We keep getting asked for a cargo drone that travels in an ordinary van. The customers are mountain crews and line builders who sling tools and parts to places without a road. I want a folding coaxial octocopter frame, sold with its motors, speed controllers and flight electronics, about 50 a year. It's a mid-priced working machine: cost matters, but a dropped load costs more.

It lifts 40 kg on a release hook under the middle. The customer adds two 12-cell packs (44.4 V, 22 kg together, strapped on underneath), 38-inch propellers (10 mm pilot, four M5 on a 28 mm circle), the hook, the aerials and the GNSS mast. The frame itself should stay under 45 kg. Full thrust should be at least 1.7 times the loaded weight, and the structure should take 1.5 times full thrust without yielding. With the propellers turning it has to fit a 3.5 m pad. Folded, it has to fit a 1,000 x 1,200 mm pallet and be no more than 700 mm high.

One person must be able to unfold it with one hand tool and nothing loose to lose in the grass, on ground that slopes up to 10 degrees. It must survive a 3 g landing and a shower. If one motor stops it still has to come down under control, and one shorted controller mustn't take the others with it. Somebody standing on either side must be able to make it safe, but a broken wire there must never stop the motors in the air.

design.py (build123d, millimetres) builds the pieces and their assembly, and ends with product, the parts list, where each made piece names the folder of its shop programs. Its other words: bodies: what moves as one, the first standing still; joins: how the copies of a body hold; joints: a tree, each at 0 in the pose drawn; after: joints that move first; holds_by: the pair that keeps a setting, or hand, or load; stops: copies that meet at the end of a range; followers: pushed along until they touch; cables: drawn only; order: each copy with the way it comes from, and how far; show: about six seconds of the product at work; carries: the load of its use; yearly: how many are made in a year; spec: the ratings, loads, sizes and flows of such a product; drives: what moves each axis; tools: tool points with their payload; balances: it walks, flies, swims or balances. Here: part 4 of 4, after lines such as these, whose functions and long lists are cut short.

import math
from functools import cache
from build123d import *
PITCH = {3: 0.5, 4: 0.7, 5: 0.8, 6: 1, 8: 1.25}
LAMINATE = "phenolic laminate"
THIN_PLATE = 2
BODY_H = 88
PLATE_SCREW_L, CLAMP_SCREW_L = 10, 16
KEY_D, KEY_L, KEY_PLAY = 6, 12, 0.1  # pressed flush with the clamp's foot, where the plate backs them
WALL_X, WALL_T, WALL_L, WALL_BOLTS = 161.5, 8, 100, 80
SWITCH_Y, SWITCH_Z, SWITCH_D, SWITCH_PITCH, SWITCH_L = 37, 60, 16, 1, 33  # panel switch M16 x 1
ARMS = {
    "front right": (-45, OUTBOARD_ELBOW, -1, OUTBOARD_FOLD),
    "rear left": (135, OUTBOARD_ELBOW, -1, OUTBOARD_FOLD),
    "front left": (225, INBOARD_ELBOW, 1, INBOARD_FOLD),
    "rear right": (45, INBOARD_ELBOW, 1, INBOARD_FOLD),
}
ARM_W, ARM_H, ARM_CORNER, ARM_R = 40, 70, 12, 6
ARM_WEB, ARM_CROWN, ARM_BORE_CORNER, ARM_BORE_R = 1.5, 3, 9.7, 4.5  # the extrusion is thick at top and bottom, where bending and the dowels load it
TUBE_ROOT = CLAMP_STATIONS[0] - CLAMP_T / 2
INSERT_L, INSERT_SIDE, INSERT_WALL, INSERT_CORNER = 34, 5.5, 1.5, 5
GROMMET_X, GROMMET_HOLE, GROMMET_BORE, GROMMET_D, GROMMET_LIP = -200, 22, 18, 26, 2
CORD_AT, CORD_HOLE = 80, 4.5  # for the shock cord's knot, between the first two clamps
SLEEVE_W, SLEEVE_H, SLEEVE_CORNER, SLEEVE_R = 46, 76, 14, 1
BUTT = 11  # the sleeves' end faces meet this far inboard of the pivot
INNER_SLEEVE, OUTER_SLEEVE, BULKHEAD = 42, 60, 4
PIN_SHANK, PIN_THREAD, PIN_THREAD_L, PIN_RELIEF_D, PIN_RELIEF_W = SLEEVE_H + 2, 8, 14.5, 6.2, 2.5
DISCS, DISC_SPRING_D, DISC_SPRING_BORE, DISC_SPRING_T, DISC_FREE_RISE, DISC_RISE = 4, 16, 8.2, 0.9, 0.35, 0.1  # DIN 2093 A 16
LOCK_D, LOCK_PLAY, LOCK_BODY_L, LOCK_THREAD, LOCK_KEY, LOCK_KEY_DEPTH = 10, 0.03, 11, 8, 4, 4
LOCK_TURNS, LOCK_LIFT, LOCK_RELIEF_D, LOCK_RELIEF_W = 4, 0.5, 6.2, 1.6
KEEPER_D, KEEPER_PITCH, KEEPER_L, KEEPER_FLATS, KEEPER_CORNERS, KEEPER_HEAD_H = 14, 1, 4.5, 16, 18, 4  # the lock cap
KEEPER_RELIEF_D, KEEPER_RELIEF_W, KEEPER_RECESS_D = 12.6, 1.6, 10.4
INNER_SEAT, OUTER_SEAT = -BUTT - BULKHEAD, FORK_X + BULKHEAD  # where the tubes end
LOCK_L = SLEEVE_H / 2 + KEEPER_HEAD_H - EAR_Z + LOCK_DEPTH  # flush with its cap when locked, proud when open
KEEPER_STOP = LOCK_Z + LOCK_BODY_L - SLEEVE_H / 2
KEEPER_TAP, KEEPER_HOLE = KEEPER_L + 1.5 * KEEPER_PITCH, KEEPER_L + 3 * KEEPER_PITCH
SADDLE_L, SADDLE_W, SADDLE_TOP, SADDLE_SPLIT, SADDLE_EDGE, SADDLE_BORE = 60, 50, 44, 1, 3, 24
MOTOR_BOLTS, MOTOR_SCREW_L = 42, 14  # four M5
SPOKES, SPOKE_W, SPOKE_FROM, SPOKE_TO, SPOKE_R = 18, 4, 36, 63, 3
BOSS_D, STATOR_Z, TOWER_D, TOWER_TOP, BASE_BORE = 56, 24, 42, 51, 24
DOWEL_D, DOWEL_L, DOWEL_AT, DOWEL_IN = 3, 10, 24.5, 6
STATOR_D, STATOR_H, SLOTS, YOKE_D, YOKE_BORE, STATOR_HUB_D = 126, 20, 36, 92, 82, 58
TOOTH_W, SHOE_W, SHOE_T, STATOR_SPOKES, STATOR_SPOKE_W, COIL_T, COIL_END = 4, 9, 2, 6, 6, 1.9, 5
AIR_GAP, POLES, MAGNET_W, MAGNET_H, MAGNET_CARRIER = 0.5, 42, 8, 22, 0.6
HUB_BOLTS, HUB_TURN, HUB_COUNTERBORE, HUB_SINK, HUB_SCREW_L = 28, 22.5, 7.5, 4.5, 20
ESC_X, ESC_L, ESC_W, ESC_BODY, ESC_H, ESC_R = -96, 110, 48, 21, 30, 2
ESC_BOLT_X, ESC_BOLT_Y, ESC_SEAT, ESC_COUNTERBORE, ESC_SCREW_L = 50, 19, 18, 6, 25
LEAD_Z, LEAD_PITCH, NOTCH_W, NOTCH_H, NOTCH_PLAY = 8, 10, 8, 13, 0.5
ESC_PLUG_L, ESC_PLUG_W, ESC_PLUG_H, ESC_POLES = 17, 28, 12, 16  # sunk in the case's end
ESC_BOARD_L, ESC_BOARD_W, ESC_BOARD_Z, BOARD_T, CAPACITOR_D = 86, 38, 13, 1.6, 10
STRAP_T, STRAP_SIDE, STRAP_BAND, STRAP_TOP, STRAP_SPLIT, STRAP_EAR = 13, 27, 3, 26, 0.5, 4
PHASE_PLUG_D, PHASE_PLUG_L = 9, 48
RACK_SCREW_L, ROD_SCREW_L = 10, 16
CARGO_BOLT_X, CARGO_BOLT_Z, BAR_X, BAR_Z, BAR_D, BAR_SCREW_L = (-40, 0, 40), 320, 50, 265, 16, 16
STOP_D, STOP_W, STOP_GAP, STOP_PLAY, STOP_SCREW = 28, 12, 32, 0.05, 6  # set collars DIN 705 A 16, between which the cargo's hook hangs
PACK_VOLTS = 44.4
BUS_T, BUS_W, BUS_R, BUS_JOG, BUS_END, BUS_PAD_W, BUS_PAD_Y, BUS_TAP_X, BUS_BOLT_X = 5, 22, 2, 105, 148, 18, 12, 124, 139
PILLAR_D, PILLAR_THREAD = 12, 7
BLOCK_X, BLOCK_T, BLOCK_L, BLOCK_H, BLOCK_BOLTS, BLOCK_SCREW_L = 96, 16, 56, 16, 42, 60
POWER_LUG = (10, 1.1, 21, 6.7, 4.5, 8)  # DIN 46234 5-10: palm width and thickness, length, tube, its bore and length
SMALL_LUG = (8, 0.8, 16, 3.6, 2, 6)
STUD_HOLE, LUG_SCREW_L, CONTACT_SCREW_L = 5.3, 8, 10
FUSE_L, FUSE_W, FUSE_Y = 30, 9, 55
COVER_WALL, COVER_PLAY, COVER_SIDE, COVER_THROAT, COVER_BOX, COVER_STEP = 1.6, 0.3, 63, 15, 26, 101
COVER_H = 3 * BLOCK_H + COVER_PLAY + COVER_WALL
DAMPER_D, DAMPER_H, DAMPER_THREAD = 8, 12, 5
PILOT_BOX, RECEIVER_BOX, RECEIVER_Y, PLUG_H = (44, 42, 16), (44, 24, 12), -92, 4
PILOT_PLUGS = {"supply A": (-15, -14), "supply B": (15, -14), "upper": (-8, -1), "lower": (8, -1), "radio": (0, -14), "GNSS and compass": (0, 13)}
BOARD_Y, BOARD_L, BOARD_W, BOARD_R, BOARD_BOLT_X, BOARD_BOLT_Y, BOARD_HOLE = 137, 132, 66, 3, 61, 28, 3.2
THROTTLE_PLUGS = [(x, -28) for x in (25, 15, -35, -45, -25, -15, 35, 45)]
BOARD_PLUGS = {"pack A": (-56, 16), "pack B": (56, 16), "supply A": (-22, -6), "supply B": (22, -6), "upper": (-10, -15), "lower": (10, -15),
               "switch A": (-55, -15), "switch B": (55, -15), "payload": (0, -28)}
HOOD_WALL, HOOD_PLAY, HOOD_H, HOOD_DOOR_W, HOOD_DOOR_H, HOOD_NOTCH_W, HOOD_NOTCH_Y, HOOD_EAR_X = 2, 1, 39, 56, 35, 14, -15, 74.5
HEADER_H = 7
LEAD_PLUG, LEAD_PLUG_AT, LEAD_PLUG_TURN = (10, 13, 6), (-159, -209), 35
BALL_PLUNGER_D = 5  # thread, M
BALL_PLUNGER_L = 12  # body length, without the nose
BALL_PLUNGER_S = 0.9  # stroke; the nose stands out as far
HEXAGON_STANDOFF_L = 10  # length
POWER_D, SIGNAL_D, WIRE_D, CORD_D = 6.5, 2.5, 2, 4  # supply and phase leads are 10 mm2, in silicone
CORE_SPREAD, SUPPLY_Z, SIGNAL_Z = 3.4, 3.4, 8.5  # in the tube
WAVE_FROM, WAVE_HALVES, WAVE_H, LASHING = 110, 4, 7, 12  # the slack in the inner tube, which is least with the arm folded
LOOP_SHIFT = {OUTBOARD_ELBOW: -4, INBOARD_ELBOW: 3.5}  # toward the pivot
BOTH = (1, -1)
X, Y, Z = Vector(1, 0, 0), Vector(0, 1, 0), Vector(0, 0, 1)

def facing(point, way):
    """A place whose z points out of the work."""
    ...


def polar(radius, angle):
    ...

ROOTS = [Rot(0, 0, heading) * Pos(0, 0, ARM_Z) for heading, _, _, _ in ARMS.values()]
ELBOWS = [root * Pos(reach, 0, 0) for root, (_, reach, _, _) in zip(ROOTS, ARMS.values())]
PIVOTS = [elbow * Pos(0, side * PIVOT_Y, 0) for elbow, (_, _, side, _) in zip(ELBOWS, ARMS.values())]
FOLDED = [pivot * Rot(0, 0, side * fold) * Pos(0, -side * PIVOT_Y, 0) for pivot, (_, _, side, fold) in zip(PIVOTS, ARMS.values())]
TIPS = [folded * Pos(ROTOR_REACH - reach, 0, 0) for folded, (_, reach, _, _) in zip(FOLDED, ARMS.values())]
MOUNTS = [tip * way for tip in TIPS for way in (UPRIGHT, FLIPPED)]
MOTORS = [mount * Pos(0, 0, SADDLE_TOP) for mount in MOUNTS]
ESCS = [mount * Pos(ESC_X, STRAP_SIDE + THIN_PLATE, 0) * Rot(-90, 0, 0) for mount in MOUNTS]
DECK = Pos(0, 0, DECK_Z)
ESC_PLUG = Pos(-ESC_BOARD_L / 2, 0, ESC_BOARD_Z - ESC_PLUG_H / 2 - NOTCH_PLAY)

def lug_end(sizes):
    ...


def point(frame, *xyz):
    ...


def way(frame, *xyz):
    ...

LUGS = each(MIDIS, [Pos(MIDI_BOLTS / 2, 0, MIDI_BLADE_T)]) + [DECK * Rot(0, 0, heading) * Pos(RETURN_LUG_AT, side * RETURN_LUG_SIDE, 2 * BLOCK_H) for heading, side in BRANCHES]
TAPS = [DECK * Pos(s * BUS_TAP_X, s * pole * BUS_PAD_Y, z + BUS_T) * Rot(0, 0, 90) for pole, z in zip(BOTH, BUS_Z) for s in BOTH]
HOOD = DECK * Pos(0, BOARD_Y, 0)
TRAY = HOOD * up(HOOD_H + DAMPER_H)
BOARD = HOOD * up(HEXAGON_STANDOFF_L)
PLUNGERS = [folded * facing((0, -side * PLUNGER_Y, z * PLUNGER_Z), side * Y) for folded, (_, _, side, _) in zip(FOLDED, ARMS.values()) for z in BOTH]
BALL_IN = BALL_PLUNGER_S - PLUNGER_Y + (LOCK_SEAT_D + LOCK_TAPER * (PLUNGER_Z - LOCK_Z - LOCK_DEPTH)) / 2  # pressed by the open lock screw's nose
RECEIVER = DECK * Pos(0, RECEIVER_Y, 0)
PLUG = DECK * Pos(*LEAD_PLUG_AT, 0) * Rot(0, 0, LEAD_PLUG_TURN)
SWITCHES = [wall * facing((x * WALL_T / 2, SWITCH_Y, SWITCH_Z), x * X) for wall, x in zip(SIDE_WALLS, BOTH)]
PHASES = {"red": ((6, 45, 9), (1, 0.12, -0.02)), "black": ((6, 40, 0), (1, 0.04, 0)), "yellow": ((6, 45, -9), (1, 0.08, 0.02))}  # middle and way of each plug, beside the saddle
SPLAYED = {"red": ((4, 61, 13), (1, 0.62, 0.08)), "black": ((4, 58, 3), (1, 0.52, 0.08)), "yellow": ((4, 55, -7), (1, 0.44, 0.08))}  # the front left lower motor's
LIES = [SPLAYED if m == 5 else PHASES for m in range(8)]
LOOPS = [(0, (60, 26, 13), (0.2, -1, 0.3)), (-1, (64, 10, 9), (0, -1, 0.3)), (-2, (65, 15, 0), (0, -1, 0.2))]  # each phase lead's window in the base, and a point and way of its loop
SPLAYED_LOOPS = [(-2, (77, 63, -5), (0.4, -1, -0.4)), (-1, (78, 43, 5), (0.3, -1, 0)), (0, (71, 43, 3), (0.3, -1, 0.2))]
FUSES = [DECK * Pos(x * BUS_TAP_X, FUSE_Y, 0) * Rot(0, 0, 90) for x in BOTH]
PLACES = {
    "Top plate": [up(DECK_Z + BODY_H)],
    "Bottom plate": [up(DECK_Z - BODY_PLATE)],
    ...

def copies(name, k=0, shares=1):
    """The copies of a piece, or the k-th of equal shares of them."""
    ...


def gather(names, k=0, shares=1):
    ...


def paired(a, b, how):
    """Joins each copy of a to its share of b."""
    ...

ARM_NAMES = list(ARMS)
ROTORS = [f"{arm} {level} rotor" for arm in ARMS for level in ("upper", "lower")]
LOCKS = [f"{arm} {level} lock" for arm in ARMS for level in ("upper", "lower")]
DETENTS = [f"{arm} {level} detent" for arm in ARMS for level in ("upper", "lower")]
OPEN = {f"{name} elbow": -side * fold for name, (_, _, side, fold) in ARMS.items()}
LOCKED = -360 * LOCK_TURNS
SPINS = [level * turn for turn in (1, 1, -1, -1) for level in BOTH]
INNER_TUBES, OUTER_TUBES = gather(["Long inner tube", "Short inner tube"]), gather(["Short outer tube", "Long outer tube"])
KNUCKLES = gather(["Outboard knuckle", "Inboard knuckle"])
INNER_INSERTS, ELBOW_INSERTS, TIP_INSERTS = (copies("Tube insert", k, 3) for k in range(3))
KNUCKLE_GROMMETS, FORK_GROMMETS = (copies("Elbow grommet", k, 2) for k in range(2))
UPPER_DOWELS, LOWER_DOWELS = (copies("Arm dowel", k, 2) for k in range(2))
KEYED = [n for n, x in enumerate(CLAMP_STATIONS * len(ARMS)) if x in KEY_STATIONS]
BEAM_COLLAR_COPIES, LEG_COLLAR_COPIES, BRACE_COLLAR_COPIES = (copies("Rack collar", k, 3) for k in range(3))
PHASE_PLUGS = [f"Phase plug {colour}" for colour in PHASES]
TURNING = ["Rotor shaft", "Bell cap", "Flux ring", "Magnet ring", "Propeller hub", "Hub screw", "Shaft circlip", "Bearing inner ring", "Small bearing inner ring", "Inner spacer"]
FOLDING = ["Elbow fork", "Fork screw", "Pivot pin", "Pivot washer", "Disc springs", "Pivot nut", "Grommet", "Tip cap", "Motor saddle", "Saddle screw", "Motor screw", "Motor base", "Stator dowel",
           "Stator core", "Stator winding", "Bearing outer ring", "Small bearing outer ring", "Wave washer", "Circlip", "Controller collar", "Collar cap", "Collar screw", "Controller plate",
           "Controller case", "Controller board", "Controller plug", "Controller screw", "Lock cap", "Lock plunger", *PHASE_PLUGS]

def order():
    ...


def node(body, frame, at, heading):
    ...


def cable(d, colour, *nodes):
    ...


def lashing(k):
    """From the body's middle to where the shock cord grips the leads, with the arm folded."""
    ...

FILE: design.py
def through_arm(m, height, lean, pole):
    """Along the inner tube in a wave, round the pivot and out through a grommet to a controller's plug."""
    k, hand = m // 2, BOTH[m % 2]
    arm, (_, reach, side, _), tip = f"{ARM_NAMES[k]} arm", ARMS[ARM_NAMES[k]], TIPS[k]
    y, near, lead = hand * CORE_SPREAD, side * LOOP_SHIFT[reach], hand * (STRAP_SIDE + THIN_PLATE + ESC_PLUG.position.Z)
    crests = [(WAVE_FROM + (lashing(k) - WAVE_FROM) * (n + 0.5) / WAVE_HALVES, y, height + BOTH[n % 2] * WAVE_H) for n in range(WAVE_HALVES)]
    return [*[node("frame", ROOTS[k], at, X) for at in [(WAVE_FROM, y, height), *crests, (lashing(k), y, height)]],
            node("frame", ELBOWS[k], (-BUTT, y + near / 2, height), (INSERT_L, near, 0)), node(arm, FOLDED[k], (BULKHEAD - BUTT, y + near, height), X), node(arm, FOLDED[k], (OUTER_SEAT + INSERT_L, y, height), X),
            node(arm, tip, (GROMMET_X - 45, y, height), X), node(arm, tip, (GROMMET_X + lean[0], hand * (ARM_W - ARM_WEB) / 2, lean[1]), (1, hand * 1.5, 0)),
            node(arm, tip, (ESC_X - ESC_BOARD_L / 2 - ESC_PLUG_L, lead, pole), X)]


def shock_cord(k):
    """Knotted outside the tube's wall, and lashed to the bundle."""
    return cable(CORD_D, "black", node("frame", ROOTS[k], (CORD_AT, ARM_W / 2 + CORD_D, 0), -Y), node("frame", ROOTS[k], (CORD_AT, ARM_W / 2 - 1, 0), -Y),
                 node("frame", ROOTS[k], (CORD_AT + 4 * CORD_D, CORE_SPREAD + POWER_D, 0), X), node("frame", ROOTS[k], (lashing(k), CORE_SPREAD + (POWER_D + CORD_D) / 2, 0), X))


def arm_cables(m):
    k, hand = m // 2, BOTH[m % 2]
    arm, mount, out = f"{ARM_NAMES[k]} arm", MOUNTS[m], []
    for pole, (colour, z) in enumerate((("red", -1), ("black", 1))):
        out.append(cable(POWER_D, colour, node("frame", LUGS[8 * pole + m], lug_end(POWER_LUG), X), *through_arm(m, SUPPLY_Z * z, (1.2, SUPPLY_Z * z), z * ESC_POLES / 2)))
    x, y = THROTTLE_PLUGS[m]
    high, inward = COVER_H + 8 + 1.5 * m, -math.copysign(1, x)
    start = [node("frame", BOARD, (x, y, BOARD_T + HEADER_H), Z)]
    if abs(x) > HOOD_DOOR_W / 2:
        start.append(node("frame", HOOD, (x + inward * 9, y, HOOD_DOOR_H - 7), inward * X))
    start += [node("frame", HOOD, (x if abs(x) < HOOD_DOOR_W / 2 else 0.5 * x, y - 10, HOOD_DOOR_H - 6), -Y), node("frame", DECK, (0.25 * x, COVER_SIDE + 2, high), -Y),
              node("frame", ROOTS[k], (TUBE_ROOT - 18, 4 * hand, high - BODY_H / 2), X), node("frame", ROOTS[k], (TUBE_ROOT, 4 * hand, high - BODY_H / 2), X)]
    out.append(cable(SIGNAL_D, "black", *start, *through_arm(m, SIGNAL_Z, (-3.8, 0), 0)))
    for n, (middle, heading), (window, *loop) in zip((1, 0, -1), LIES[m].values(), SPLAYED_LOOPS if LIES[m] is SPLAYED else LOOPS):
        plug, entry = mount * facing(middle, heading), polar((SPOKE_FROM + SPOKE_TO) / 2 + 2, window * 360 / SPOKES)
        out.append(cable(POWER_D, "black", node(arm, ESCS[m], (ESC_BOARD_L / 2 - 2, -n * LEAD_PITCH, LEAD_Z), X), node(arm, ESCS[m], (ESC_L / 2, -n * LEAD_PITCH, LEAD_Z), X),
                         node(arm, plug, (0, 0, -PHASE_PLUG_L / 2), Z), node(arm, plug, (0, 0, PHASE_PLUG_L / 2), Z),
                         node(arm, mount, *loop), node(arm, mount, (*entry, SADDLE_TOP + 2), Z),
                         node(arm, mount, (*entry, SADDLE_TOP + STATOR_Z - COIL_END), Z)))
    return out


def body_cables():
    header = lambda name, heading, dx=0: node("frame", BOARD, (BOARD_PLUGS[name][0] + dx, BOARD_PLUGS[name][1], BOARD_T + HEADER_H), heading)
    pilot = lambda name, heading: node("frame", TRAY, (*PILOT_PLUGS[name], THIN_PLATE + PILOT_BOX[2] + PLUG_H), heading)
    at = lambda xyz, heading: node("frame", DECK, xyz, heading)
    out, door, roof, notch = [], BOARD_Y - BOARD_W / 2 - HOOD_PLAY - HOOD_WALL, BODY_H - 5, BOARD_Y + HOOD_NOTCH_Y
    for n, (rail, s) in enumerate(zip("BA", BOTH)):
        under = lambda along, side: node("frame", DECK * Rot(0, 0, 90 - 45 * s), (along, s * side, 4.5), s * Y)  # beneath a rear arm, between its clamps
        to_board = lambda along, dy: [under(along, -ARM_W / 2), under(along, 8), at((s * 69, notch + dy, 20), (-s, 0.3, 0.8)), at((s * 58, BOARD_Y + 4, 31), Y)]
        plus, minus = (node("frame", TAPS[n + 2 * pole], lug_end(SMALL_LUG), X) for pole in range(2))
        fuse_in, fuse_out = (node("frame", FUSES[n], (x * FUSE_L / 2, 0, FUSE_W / 2), X) for x in (-1, 1))
        out += [cable(WIRE_D, "red", plus, at((s * BUS_TAP_X, COVER_BOX, BLOCK_H + 2), Y), fuse_in),
                cable(WIRE_D, "red", fuse_out, *to_board(140, 2), header(f"pack {rail}", -Z, -2)),
                cable(WIRE_D, "black", minus, at((s * BUS_TAP_X, COVER_BOX + 2, 2 * BLOCK_H + 2), Y), at((s * 116, FUSE_Y + 3, 15), (-s * 0.3, 1, -0.8)), *to_board(135, -3), header(f"pack {rail}", -Z, 2)),
                cable(SIGNAL_D, "black", node("frame", SWITCHES[n], (0, 0, -SWITCH_L), -Z), at((s * 120, 52, 52), (0, 1, -0.8)), at((s * 130, 78, 16), (0, 0.7, -1)), under(154, -ARM_W / 2), under(154, 8),
                      at((s * 81, notch, 22), (-s, 0, 1)), at((s * 65, notch, 30), -s * X), header(f"switch {rail}", -Z))]
    for name in ("supply A", "supply B", "upper", "lower"):
        (x, y), (x1, y1) = BOARD_PLUGS[name], PILOT_PLUGS[name]
        out.append(cable(SIGNAL_D, "black", header(name, Z), at((x, BOARD_Y + y - 13, HOOD_DOOR_H - 3), -Y), at((x, door - 2, HOOD_DOOR_H - 3), -Y), at((x, door - 14, HOOD_DOOR_H + 10), Z),
                         at((x1, door + 8, roof), Y), at((x1, BOARD_Y + y1 - 10, roof), Y), pilot(name, -Z)))
    out.append(cable(SIGNAL_D, "black", node("frame", RECEIVER, (0, 0, RECEIVER_BOX[2] + PLUG_H), Z), at((0, -COVER_SIDE, COVER_H + 4), Y), at((0, 30, COVER_H + 4), Y),
                     at((0, BOARD_Y + PILOT_PLUGS["radio"][1] - 10, roof), Y), pilot("radio", -Z)))
    out.append(cable(WIRE_D, "grey", header("payload", Z), at((0, door - 2, HOOD_DOOR_H - 6), -Y), at((-4, 62, 80), -Y), at((-4, -62, 80), -Y), at((-86, -166, 62), (-1, -0.8, -0.5)),
                     node("frame", PLUG, (LEAD_PLUG[0] / 2, 0, LEAD_PLUG[2] / 2), (-1, 0, -0.3))))
    return out


def made(name, material, finish, **more):
    return {name: {"folder": name.lower().replace(" ", "_"), "material": material, "finish": finish, **more}}


def standard(size, *names, finish="stainless steel"):
    return {name: {"bought": size, "finish": finish} for name in names}


def unit(name, material, finish, grams, *threads, **more):
    return {"bought": name, "material": material, "finish": finish, "grams": grams, **({"threads": list(threads)} if threads else {}), **more}


def thread(male, d, pitch, start, end):
    return {"male": male, "d": d, "pitch": pitch, "from": [0, 0, start], "to": [0, 0, end]}


def family(material, finish, *names):
    return {key: value for name in names for key, value in made(name, material, finish).items()}


ALLOY, STRONG_ALLOY, THIN_WALL_ALLOY = "aluminium 6061-T6", "aluminium 7075-T6", "aluminium 6063-T6"
CARBON, ANODISED, MATT_ANODISED = "#303032 plastic", "black anodised", "#303032 anodised"
MOTOR_SET = f"frameless outrunner motor {STATOR_D} x {STATOR_H}, {SLOTS} slots, {POLES} poles, 100 KV, 44.4 V, 80 A, 140 A peak"
PACK_SOCKET = "anti-spark battery socket, 2 poles, keyed, touch-proof sleeves for 8 mm pins, 60 V 250 A, 600 A peak"
PLUNGER = "ball plunger M5 x 12, slot, steel, 6 to 12 N"

product = {
    "name": "Folding coaxial octocopter cargo frame",
    "yearly": 50,
    "pieces": {
        **family(ALLOY, MATT_ANODISED, "Top plate", "Bottom plate", "Long inner tube", "Short inner tube", "Short outer tube", "Long outer tube"),
        **family(LAMINATE, CARBON, "Controller plate", "Rack plate", "Leg gusset", "Cargo plate", "Pilot tray"),
        **family(THIN_WALL_ALLOY, MATT_ANODISED, "Beam tube", "Brace tube", "Leg tube", "Skid tube", "Rack rod"),
        **family(ALLOY, ANODISED, "Upper clamp", "Lower clamp", "Side wall", "Motor saddle", "Motor base", "Bell cap", "Controller case", "Controller collar", "Collar cap", "Riser", "Leg shoe",
                 "Rod hanger", "Cargo bar", "Rack collar", "Leg sleeve", "Pivot spacer"),
        **family(STRONG_ALLOY, ANODISED, "Outboard knuckle", "Inboard knuckle"),
        **made("Elbow fork", STRONG_ALLOY, ANODISED, threads=[thread(False, KEEPER_D, KEEPER_PITCH, z * SLEEVE_H / 2, z * (SLEEVE_H / 2 - KEEPER_TAP)) for z in BOTH]),
        **family(ALLOY, "aluminium", "Tube insert", "Inner spacer"),
        **made("Propeller hub", STRONG_ALLOY, "aluminium"),
        **made("Rotor shaft", "stainless steel 420", "stainless steel"),
        **made("Pivot pin", "stainless steel 420", "stainless steel", threads=[thread(True, PIN_THREAD, PITCH[PIN_THREAD], -PIN_SHANK - PIN_RELIEF_W, -PIN_SHANK - PIN_THREAD_L)]),
        **made("Lock screw", "stainless steel 420", "stainless steel", threads=[thread(True, LOCK_THREAD, PITCH[LOCK_THREAD], LOCK_L, LOCK_BODY_L + LOCK_RELIEF_W)]),
        **made("Lock cap", "stainless steel 303", "blackened steel",
               threads=[thread(True, KEEPER_D, KEEPER_PITCH, -KEEPER_RELIEF_W, -KEEPER_L), thread(False, LOCK_THREAD, PITCH[LOCK_THREAD], KEEPER_HEAD_H, KEEPER_STOP)]),
        **made("Flux ring", "mild steel S235", "black paint"),
        **family("PA12", "black plastic", "Tip cap", "Elbow grommet", "Busbar cover", "Avionics hood"),
        **family("rubber EPDM", "black rubber", "Sole", "Toe"),
        **family("copper", "tin", "Busbar", "Return busbar"),
        **made("Busbar block", "acetal (POM)", "white plastic"),
        **made("Avionics board", "FR4", "green"),
        **standard(f"ISO4762 M4x{PLATE_SCREW_L}", "Top screw", "Bottom screw", "Riser screw"),
        **standard(f"ISO4762 M4x{CLAMP_SCREW_L}", "Clamp screw"),
        **standard(f"ISO4762 M4x{HUB_SCREW_L}", "Hub screw"),
        **standard(f"ISO4762 M4x{BLOCK_SCREW_L}", "Block screw"),
        **standard(f"ISO4762 M5x{MOTOR_SCREW_L}", "Motor screw"),
        **standard(f"ISO4762 M3x{RACK_SCREW_L}", "Collar screw"),
        **standard(f"ISO4762 M3x{ESC_SCREW_L}", "Controller screw"),
        **standard("ISO7380 M3x6", "Deck screw", "Avionics screw", "Damper screw", "Cover screw"),
        **standard("ISO7380 M3x10", "Hanger screw", "Socket screw"),
        **standard(f"ISO7380 M3x{ROD_SCREW_L}", "Rod screw"),
        **standard("ISO7380 M4x10", "Knuckle screw", "Fork screw", "Rack screw", "Gusset screw"),
        **standard("ISO7380 M4x12", "Saddle screw"),
        **standard(f"ISO7380 M5x{LUG_SCREW_L}", "Lug screw", "Tap screw", "Fuse screw", "Pillar screw"),
        **standard(f"ISO7380 M5x{CONTACT_SCREW_L}", "Contact screw"),
        **standard("ISO7380 M5x14", "Cargo screw"),
        **standard(f"ISO7380 M6x{BAR_SCREW_L}", "Bar screw"),
        **standard(f"ISO4026 M{STOP_SCREW}x{STOP_SCREW}", "Set screw"),
        **standard("ISO10511 M4", "Block nut"),
        **standard("ISO10511 M5", "Cargo nut"),
        **standard(f"ISO10511 M{PIN_THREAD}", "Pivot nut"),
        **standard(f"ISO7089 M{PIN_THREAD}", "Pivot washer"),
        **standard("ISO7089 M6", "Bar washer"),
        **standard(f"ISO2338 {KEY_D}x{KEY_L}", "Arm dowel"),
        **standard(f"ISO2338 {DOWEL_D}x{DOWEL_L}", "Stator dowel"),
        **standard("BEARING 6002", "Bearing outer ring", "Bearing inner ring", finish="steel"),
        **standard("BEARING 6902", "Small bearing outer ring", "Small bearing inner ring", finish="steel"),
        "Wave washer": unit("wave spring washer for bearings 28 across, 27.6 x 23 x 0.3, 40 N", "spring steel", "bright steel", 0.431, flexible=True),
        "Lock plunger": unit(PLUNGER, "mild steel", "blackened steel", 1.4, thread(True, BALL_PLUNGER_D, PITCH[BALL_PLUNGER_D], -BALL_PLUNGER_L, 0)),
        "Plunger ball": unit(PLUNGER, "hardened steel", "hardened steel", 0.11),
        "Bar collar": {**unit("set collar DIN 705 A 16, aluminium, 16 x 28 x 12", ALLOY, ANODISED, 13),
                       "threads": [{"male": False, "d": STOP_SCREW, "pitch": PITCH[STOP_SCREW], "from": [0, -STOP_D / 2, 0], "to": [0, -BAR_D / 2, 0]}]},
        "Elbow bush": unit("wrapped composite bush 8 x 10 x 10", "mild steel strip with sintered bronze and PTFE lining", "tin-plated steel", 2.1),
        "Friction washer": unit("fibre shim washer 10.2 x 16 x 1, chosen in steps of 0.05 to fill the gap", "resin-bonded fibre", "dark grey plastic", 0.2),
        "Disc springs": unit(f"{DISCS} nested disc springs 16 x 8.2 x 0.9, pressed by {DISC_FREE_RISE - DISC_RISE:g} mm, 3900 N", "stainless spring steel", "stainless steel", 4.2),
        **{name: unit("spring lock washer M5, DIN 127 B, 5.1 x 9.2 x 1.2", "zinc steel", "zinc steel", 0.364) for name in ("Lug washer", "Tap washer", "Contact washer", "Fuse washer")},
        "Shaft circlip": unit("shaft circlip DIN 471 15 x 1, groove 14.3 x 1.1", "spring steel", "blackened spring steel", 0.718, flexible=True),
        "Circlip": unit("bore circlip DIN 472 32 x 1.2, groove 33.7 x 1.3", "spring steel", "blackened spring steel", 2.277, flexible=True),
        "Grommet": unit("rubber grommet for a 22 mm hole, 22 x 18, 1.5 mm panel", "rubber", "black rubber", 2, flexible=True),
        "Rod spacer": unit("aluminium round spacer M3 x 10, plain, outside 6", "aluminium", "plain aluminium", 0.55),
        "Arm strap": unit("polyester strap 25 x 1200 with a sewn eye and a cam buckle", "polyester", "black plastic", 40),
        "Standoff": unit("hexagon standoff M3 x 10, female-female, 5.5 across flats, brass", "brass", "brass", 1.76, thread(False, 3, PITCH[3], 0, HEXAGON_STANDOFF_L / 2), thread(False, 3, PITCH[3], HEXAGON_STANDOFF_L, HEXAGON_STANDOFF_L / 2)),
        "Damper": unit("vibration damper 8 x 12, M3 inserts in both ends", "brass in a silicone body", "blue plastic", 1.5, thread(False, 3, PITCH[3], 0, DAMPER_THREAD), thread(False, 3, PITCH[3], DAMPER_H, DAMPER_H - DAMPER_THREAD)),
        "Stator core": unit(MOTOR_SET, "laminated silicon steel on an aluminium hub", "steel", 700),
        "Stator winding": unit(MOTOR_SET, "copper, varnished", "#2a211d paint", 370),
        "Magnet ring": unit(MOTOR_SET, "neodymium magnets on a carrier", "nickel", 195),
        "Controller board": unit("sensorless brushless speed controller board, 12S 50 V, 100 A, 150 A peak, opto input, with its socket", "FR4 with transistors and capacitors", "green", 66),
        "Controller plug": unit("keyed snap-in plug, 2 power poles for 10 mm2, 100 A, 150 A peak, and 2 signal poles", "PA6", "black plastic", 14),
        **{name: unit("6 mm bullet connector pair in its sleeve, 150 A", "gilt brass in polyolefin", f"{colour} plastic", 8) for name, colour in zip(PHASE_PLUGS, PHASES)},
        "Power lug": unit("bare ring terminal DIN 46234 5-10, 10 mm2, M5", "copper, tinned", "tin", 2.4),
        "Branch fuse": unit("bolt-down MIDI fuse 125 A, 70 V DC, breaks 2500 A, M5", "copper, tinned, in a PA66 body", "dark grey plastic", 5),
        "Fuse pillar": unit("insulating pillar 12 x 16, M5 brass inserts in both ends", "PA6-GF30", "red plastic", 5, thread(False, 5, PITCH[5], 0, PILLAR_THREAD), thread(False, 5, PITCH[5], BLOCK_H, BLOCK_H - PILLAR_THREAD)),
        "Tap lug": unit("bare ring terminal 1 mm2, M5", "copper, tinned", "tin", 0.8),
        "Tap fuse": unit("in-line fuse holder with two leads and a ceramic fuse 5 x 20, 3.15 A, 125 V DC", "PA6", "black plastic", 4),
        "Pack socket": unit(PACK_SOCKET, "PA6", "yellow plastic", 45),
        "Socket contact": unit(PACK_SOCKET, "copper, gilt", "gold", 22),
        "Arming switch": unit("latching push switch 16 mm, sealed, two changeover poles, gilt contacts, 36 V 3 A, for arming and stop", "stainless steel", "red plastic", 17, thread(True, SWITCH_D, SWITCH_PITCH, 0, -WALL_T)),
        "Flight controller": unit("flight controller, three inertial sensors and barometer, socket for GNSS and compass, two inputs 5 V 2.5 W", "aluminium", "dark grey paint", 45),
        "Receiver": unit("radio receiver and telemetry link 2.4 GHz with two aerial sockets, 5 V 1 W", "ABS", "black plastic", 14),
        "Payload plug": unit("JST XH plug, 4 poles, 3 A", "PA6", "white plastic", 0.6),
    },
    "bodies": {
        "frame": ["Bottom plate-1"],
        **{f"{name} arm": [OUTER_TUBES[k], ELBOW_INSERTS[k], TIP_INSERTS[k], FORK_GROMMETS[k], *gather(FOLDING, k, 4)] for k, name in enumerate(ARMS)},
        **{name: gather(TURNING, m, 8) for m, name in enumerate(ROTORS)},
        **{name: copies("Lock screw", m, 8) for m, name in enumerate(LOCKS)},
        **{name: copies("Plunger ball", m, 8) for m, name in enumerate(DETENTS)},
    },
    # Screws in tapped holes, lock caps and plungers go in with threadlocker; the screws on the busbars have spring washers
    "joins": [
        *paired(INNER_TUBES, copies("Upper clamp"), "clamp"), *paired(INNER_TUBES, copies("Lower clamp"), "clamp"),
        *paired(OUTER_TUBES, copies("Controller collar"), "clamp"), *paired(OUTER_TUBES, copies("Collar cap"), "clamp"),
        *paired(INNER_TUBES, INNER_INSERTS, "glue"), *paired(OUTER_TUBES, ELBOW_INSERTS, "glue"), *paired(OUTER_TUBES, TIP_INSERTS, "glue"), *paired(TIP_INSERTS, copies("Tip cap"), "glue"),
        *paired([copies("Upper clamp")[n] for n in KEYED], UPPER_DOWELS, "press"), *paired([copies("Lower clamp")[n] for n in KEYED], LOWER_DOWELS, "press"),
        *paired(INNER_TUBES, KNUCKLES, "glue"), *paired(OUTER_TUBES, copies("Elbow fork"), "glue"),
        *paired(KNUCKLES, KNUCKLE_GROMMETS, "glue"), *paired(copies("Elbow fork"), FORK_GROMMETS, "glue"), *paired(KNUCKLES, copies("Elbow bush"), "press"),
        *paired(KNUCKLES, copies("Friction washer"), "glue"), *paired(copies("Controller board"), copies("Controller plug"), "snap"),
        *paired(OUTER_TUBES, copies("Grommet"), "snap"), *paired(copies("Motor base"), copies("Circlip"), "snap"), *paired(copies("Rotor shaft"), copies("Shaft circlip"), "snap"),
        *paired(copies("Motor base"), copies("Bearing outer ring"), "press"), *paired(copies("Rotor shaft"), copies("Bearing inner ring"), "press"),
        *paired(copies("Rotor shaft"), copies("Small bearing inner ring"), "press"),
        *paired(copies("Motor base"), copies("Stator dowel"), "press"), *paired(copies("Motor base"), copies("Stator core"), "glue"),
        *paired(copies("Flux ring"), copies("Bell cap"), "press"), *paired(copies("Flux ring"), copies("Magnet ring"), "glue"),
        *paired(copies("Controller case"), copies("Controller board"), "glue"),  # potted: the resin fills the case, seals the notches and grips the socket and the phase leads
        *paired(copies("Beam tube"), BEAM_COLLAR_COPIES, "glue"), *paired(copies("Brace tube"), BRACE_COLLAR_COPIES, "glue"), *paired(copies("Brace tube"), copies("Arm strap"), "glue"),
        *paired(copies("Leg tube"), LEG_COLLAR_COPIES, "glue"), *paired(copies("Leg tube"), copies("Leg sleeve"), "glue"), *paired(copies("Leg tube"), copies("Leg shoe"), "glue"),
        *[[f"Skid tube-{skid}", foot, "glue"] for name in ("Leg shoe", "Toe") for skid, foot in zip((1, 2, 2, 1), copies(name))], *paired(copies("Leg shoe"), copies("Sole"), "glue"),
        ["Pilot tray-1", "Flight controller-1", "glue"], ["Bottom plate-1", "Receiver-1", "glue"], *paired(copies("Bottom plate"), copies("Tap fuse"), "glue"),  # on foam tape
    ],
    # Each elbow holds 15 N m by friction, three times what its arm asks on a slope of 10 degrees; on a lorry the folded arms are strapped to the braces. Both outboard arms open first.
    # In flight the lower lock screw and the sleeves' end faces carry its 230 N m of bending: 4 kN across the hardened nose, 100 MPa in the tongue and 75 MPa in the lug's bore.
    # The taper pushes back with 0.04 N m at most, friction left out, and the plunger's ball holds 0.05 N m in a flute. An open lock screw stands 5 proud of its cap.
    "joints": [
        *[{"name": name, "type": "hinge", "on": "frame", "moves": f"{ARM_NAMES[k]} arm", "at": point(PIVOTS[k], 0, 0, 0), "axis": [0, 0, 1], "range": sorted((0, angle)),
           "holds_by": [copies("Friction washer", k, 4)[0], f"Elbow fork-{k + 1}"], **({"after": dict([list(OPEN.items())[k - 2]])} if k > 1 else {})} for k, (name, angle) in enumerate(OPEN.items())],
        *[{"name": name, "type": "screw", "on": f"{ARM_NAMES[m // 2]} arm", "moves": name, "at": point(at, 0, 0, 0), "axis": way(at, *Z), "pitch": PITCH[LOCK_THREAD], "range": [LOCKED, 0],
           "holds_by": [f"Plunger ball-{m + 1}", f"Lock screw-{m + 1}"], "after": {elbow: OPEN[elbow] for k, elbow in enumerate(OPEN) if m // 2 - k in (0, 2)}}
          for m, (name, at) in enumerate(zip(LOCKS, PLACES["Lock screw"]))],
        *[{"name": name, "type": "slide", "on": f"{ARM_NAMES[m // 2]} arm", "moves": name, "at": point(at, 0, 0, 0), "axis": way(at, *-Z), "range": [-BALL_IN, BALL_PLUNGER_S - BALL_IN]}
          for m, (name, at) in enumerate(zip(DETENTS, PLUNGERS))],
        *[{"name": name, "type": "hinge", "on": f"{ARM_NAMES[m // 2]} arm", "moves": name, "at": point(MOTORS[m], 0, 0, 0), "axis": [0, 0, 1]} for m, name in enumerate(ROTORS)],
    ],
    "stops": [
        *[{"joint": name, "at": end, "between": [f"Elbow fork-{k + 1}", KNUCKLES[k]]} for k, (name, angle) in enumerate(OPEN.items()) for end in (0, angle)],
        *[{"joint": name, "at": end, "between": [f"Lock screw-{m + 1}", other]} for m, name in enumerate(LOCKS) for end, other in ((LOCKED, KNUCKLES[m // 2]), (0, f"Lock cap-{m + 1}"))],
    ],
    "followers": [{"joint": name, "between": [f"Plunger ball-{m + 1}", f"Lock screw-{m + 1}"], "toward": -1} for m, name in enumerate(DETENTS)],
    # Direct drive at 100 rpm a volt: 0.095 N m an ampere, 80 A rated and 140 A peak, 4200 rpm.
    # With propellers of 38 inches the eight give 1950 N: 1.9 times the weight with 22 kg of packs and 40 kg of cargo, which hovers on 7 N m.
    "drives": [{"joint": name, "by": [f"Stator core-{m + 1}", f"Magnet ring-{m + 1}"], "rated": 7.6, "peak": 13.4, "speed": 4200 * 6, "brake": False} for m, name in enumerate(ROTORS)],
    "tools": [{"on": "Cargo bar-1", "at": [BAR_X, 0, BAR_Z], "payload_kg": 40}],  # the cargo hangs from both bars
    "balances": True,  # it flies

    # Pack rail: 44.4 V (12 cells) from two packs at the pack sockets to the covered busbars, plus below and minus above; 420 A in hover, 1100 A for seconds.
    #   Packs, propellers, aerials and the GNSS and compass mast are not sold with the frame; each pack brings its own fuse, cell protection and thermistor.
    #   Each of the eight speed controllers has its own 125 A fuse, and a red and a black 10 mm2 lead from the hub through the arm to its plug: 52 A in hover, 140 A for seconds.
    #   The four leads in an arm give off 21 W a metre in hover, and run 25 K warm. They are tied at the tube's root, and wear a braided sleeve across the elbow
    #   Opening an arm gives back 72 or 82 mm of lead. A shock cord draws it into the inner tube with 20 N or more, so that the bundle stays taut between the closing faces.
    #   Each motor has three 10 mm2 phase leads from its controller through the bullet plugs: 74 A in hover, 140 A peak. There is no brake or encoder.
    # 5 V rails A and B, 1.5 A each: each has its own tap at one pack socket, tap fuse, inlet, converter and lead to the flight controller, which runs on either.
    #   The flight controller feeds the receiver and the mast by their leads. Rail B also feeds the payload plug through a fuse; that plug has no other line but two auxiliary outputs.
    # Throttles: flight controller, one lead for the upper and one for the lower four, a resistor each on the avionics board, then a two-core lead to each controller's plug.
    #   No chip or switch lies in their way, and all plugs on the board latch.
    # Stop: either arming switch, pressed in, shorts all eight throttles to ground through diodes, one pole for each four, whatever the flight controller does.
    #   Its closed contact lets the flight controller arm, so a broken lead bars the start, and does nothing in flight. The transmitter has a stop switch too.
    #   The drives' power is cut by drawing the packs' plugs, as it is for loading and folding.
    # Loss of the radio link: the flight controller holds, flies home and lands; with no GNSS fix it lands where it is.
    "cables": [c for m in range(8) for c in arm_cables(m)] + [shock_cord(k) for k in range(4)] + body_cables(),
    "order": order(),
    "show": [
        {"move": dict(list(OPEN.items())[:2]), "seconds": 1.5},
        {"move": dict(list(OPEN.items())[2:]), "seconds": 1.5},
        {"move": {name: LOCKED for name in LOCKS}, "seconds": 0.8},
        {"move": {name: 1800 * spin for name, spin in zip(ROTORS, SPINS)}, "seconds": 3, "steady": True},
    ],
    "carries": [{"on": copies("Cargo bar"), "newtons": 400}, {"on": copies("Rack rod"), "newtons": 220}],  # cargo and packs
    "spec": {"grams": 35000, "volts": PACK_VOLTS},  # the mass is an estimate, without packs and propellers
}
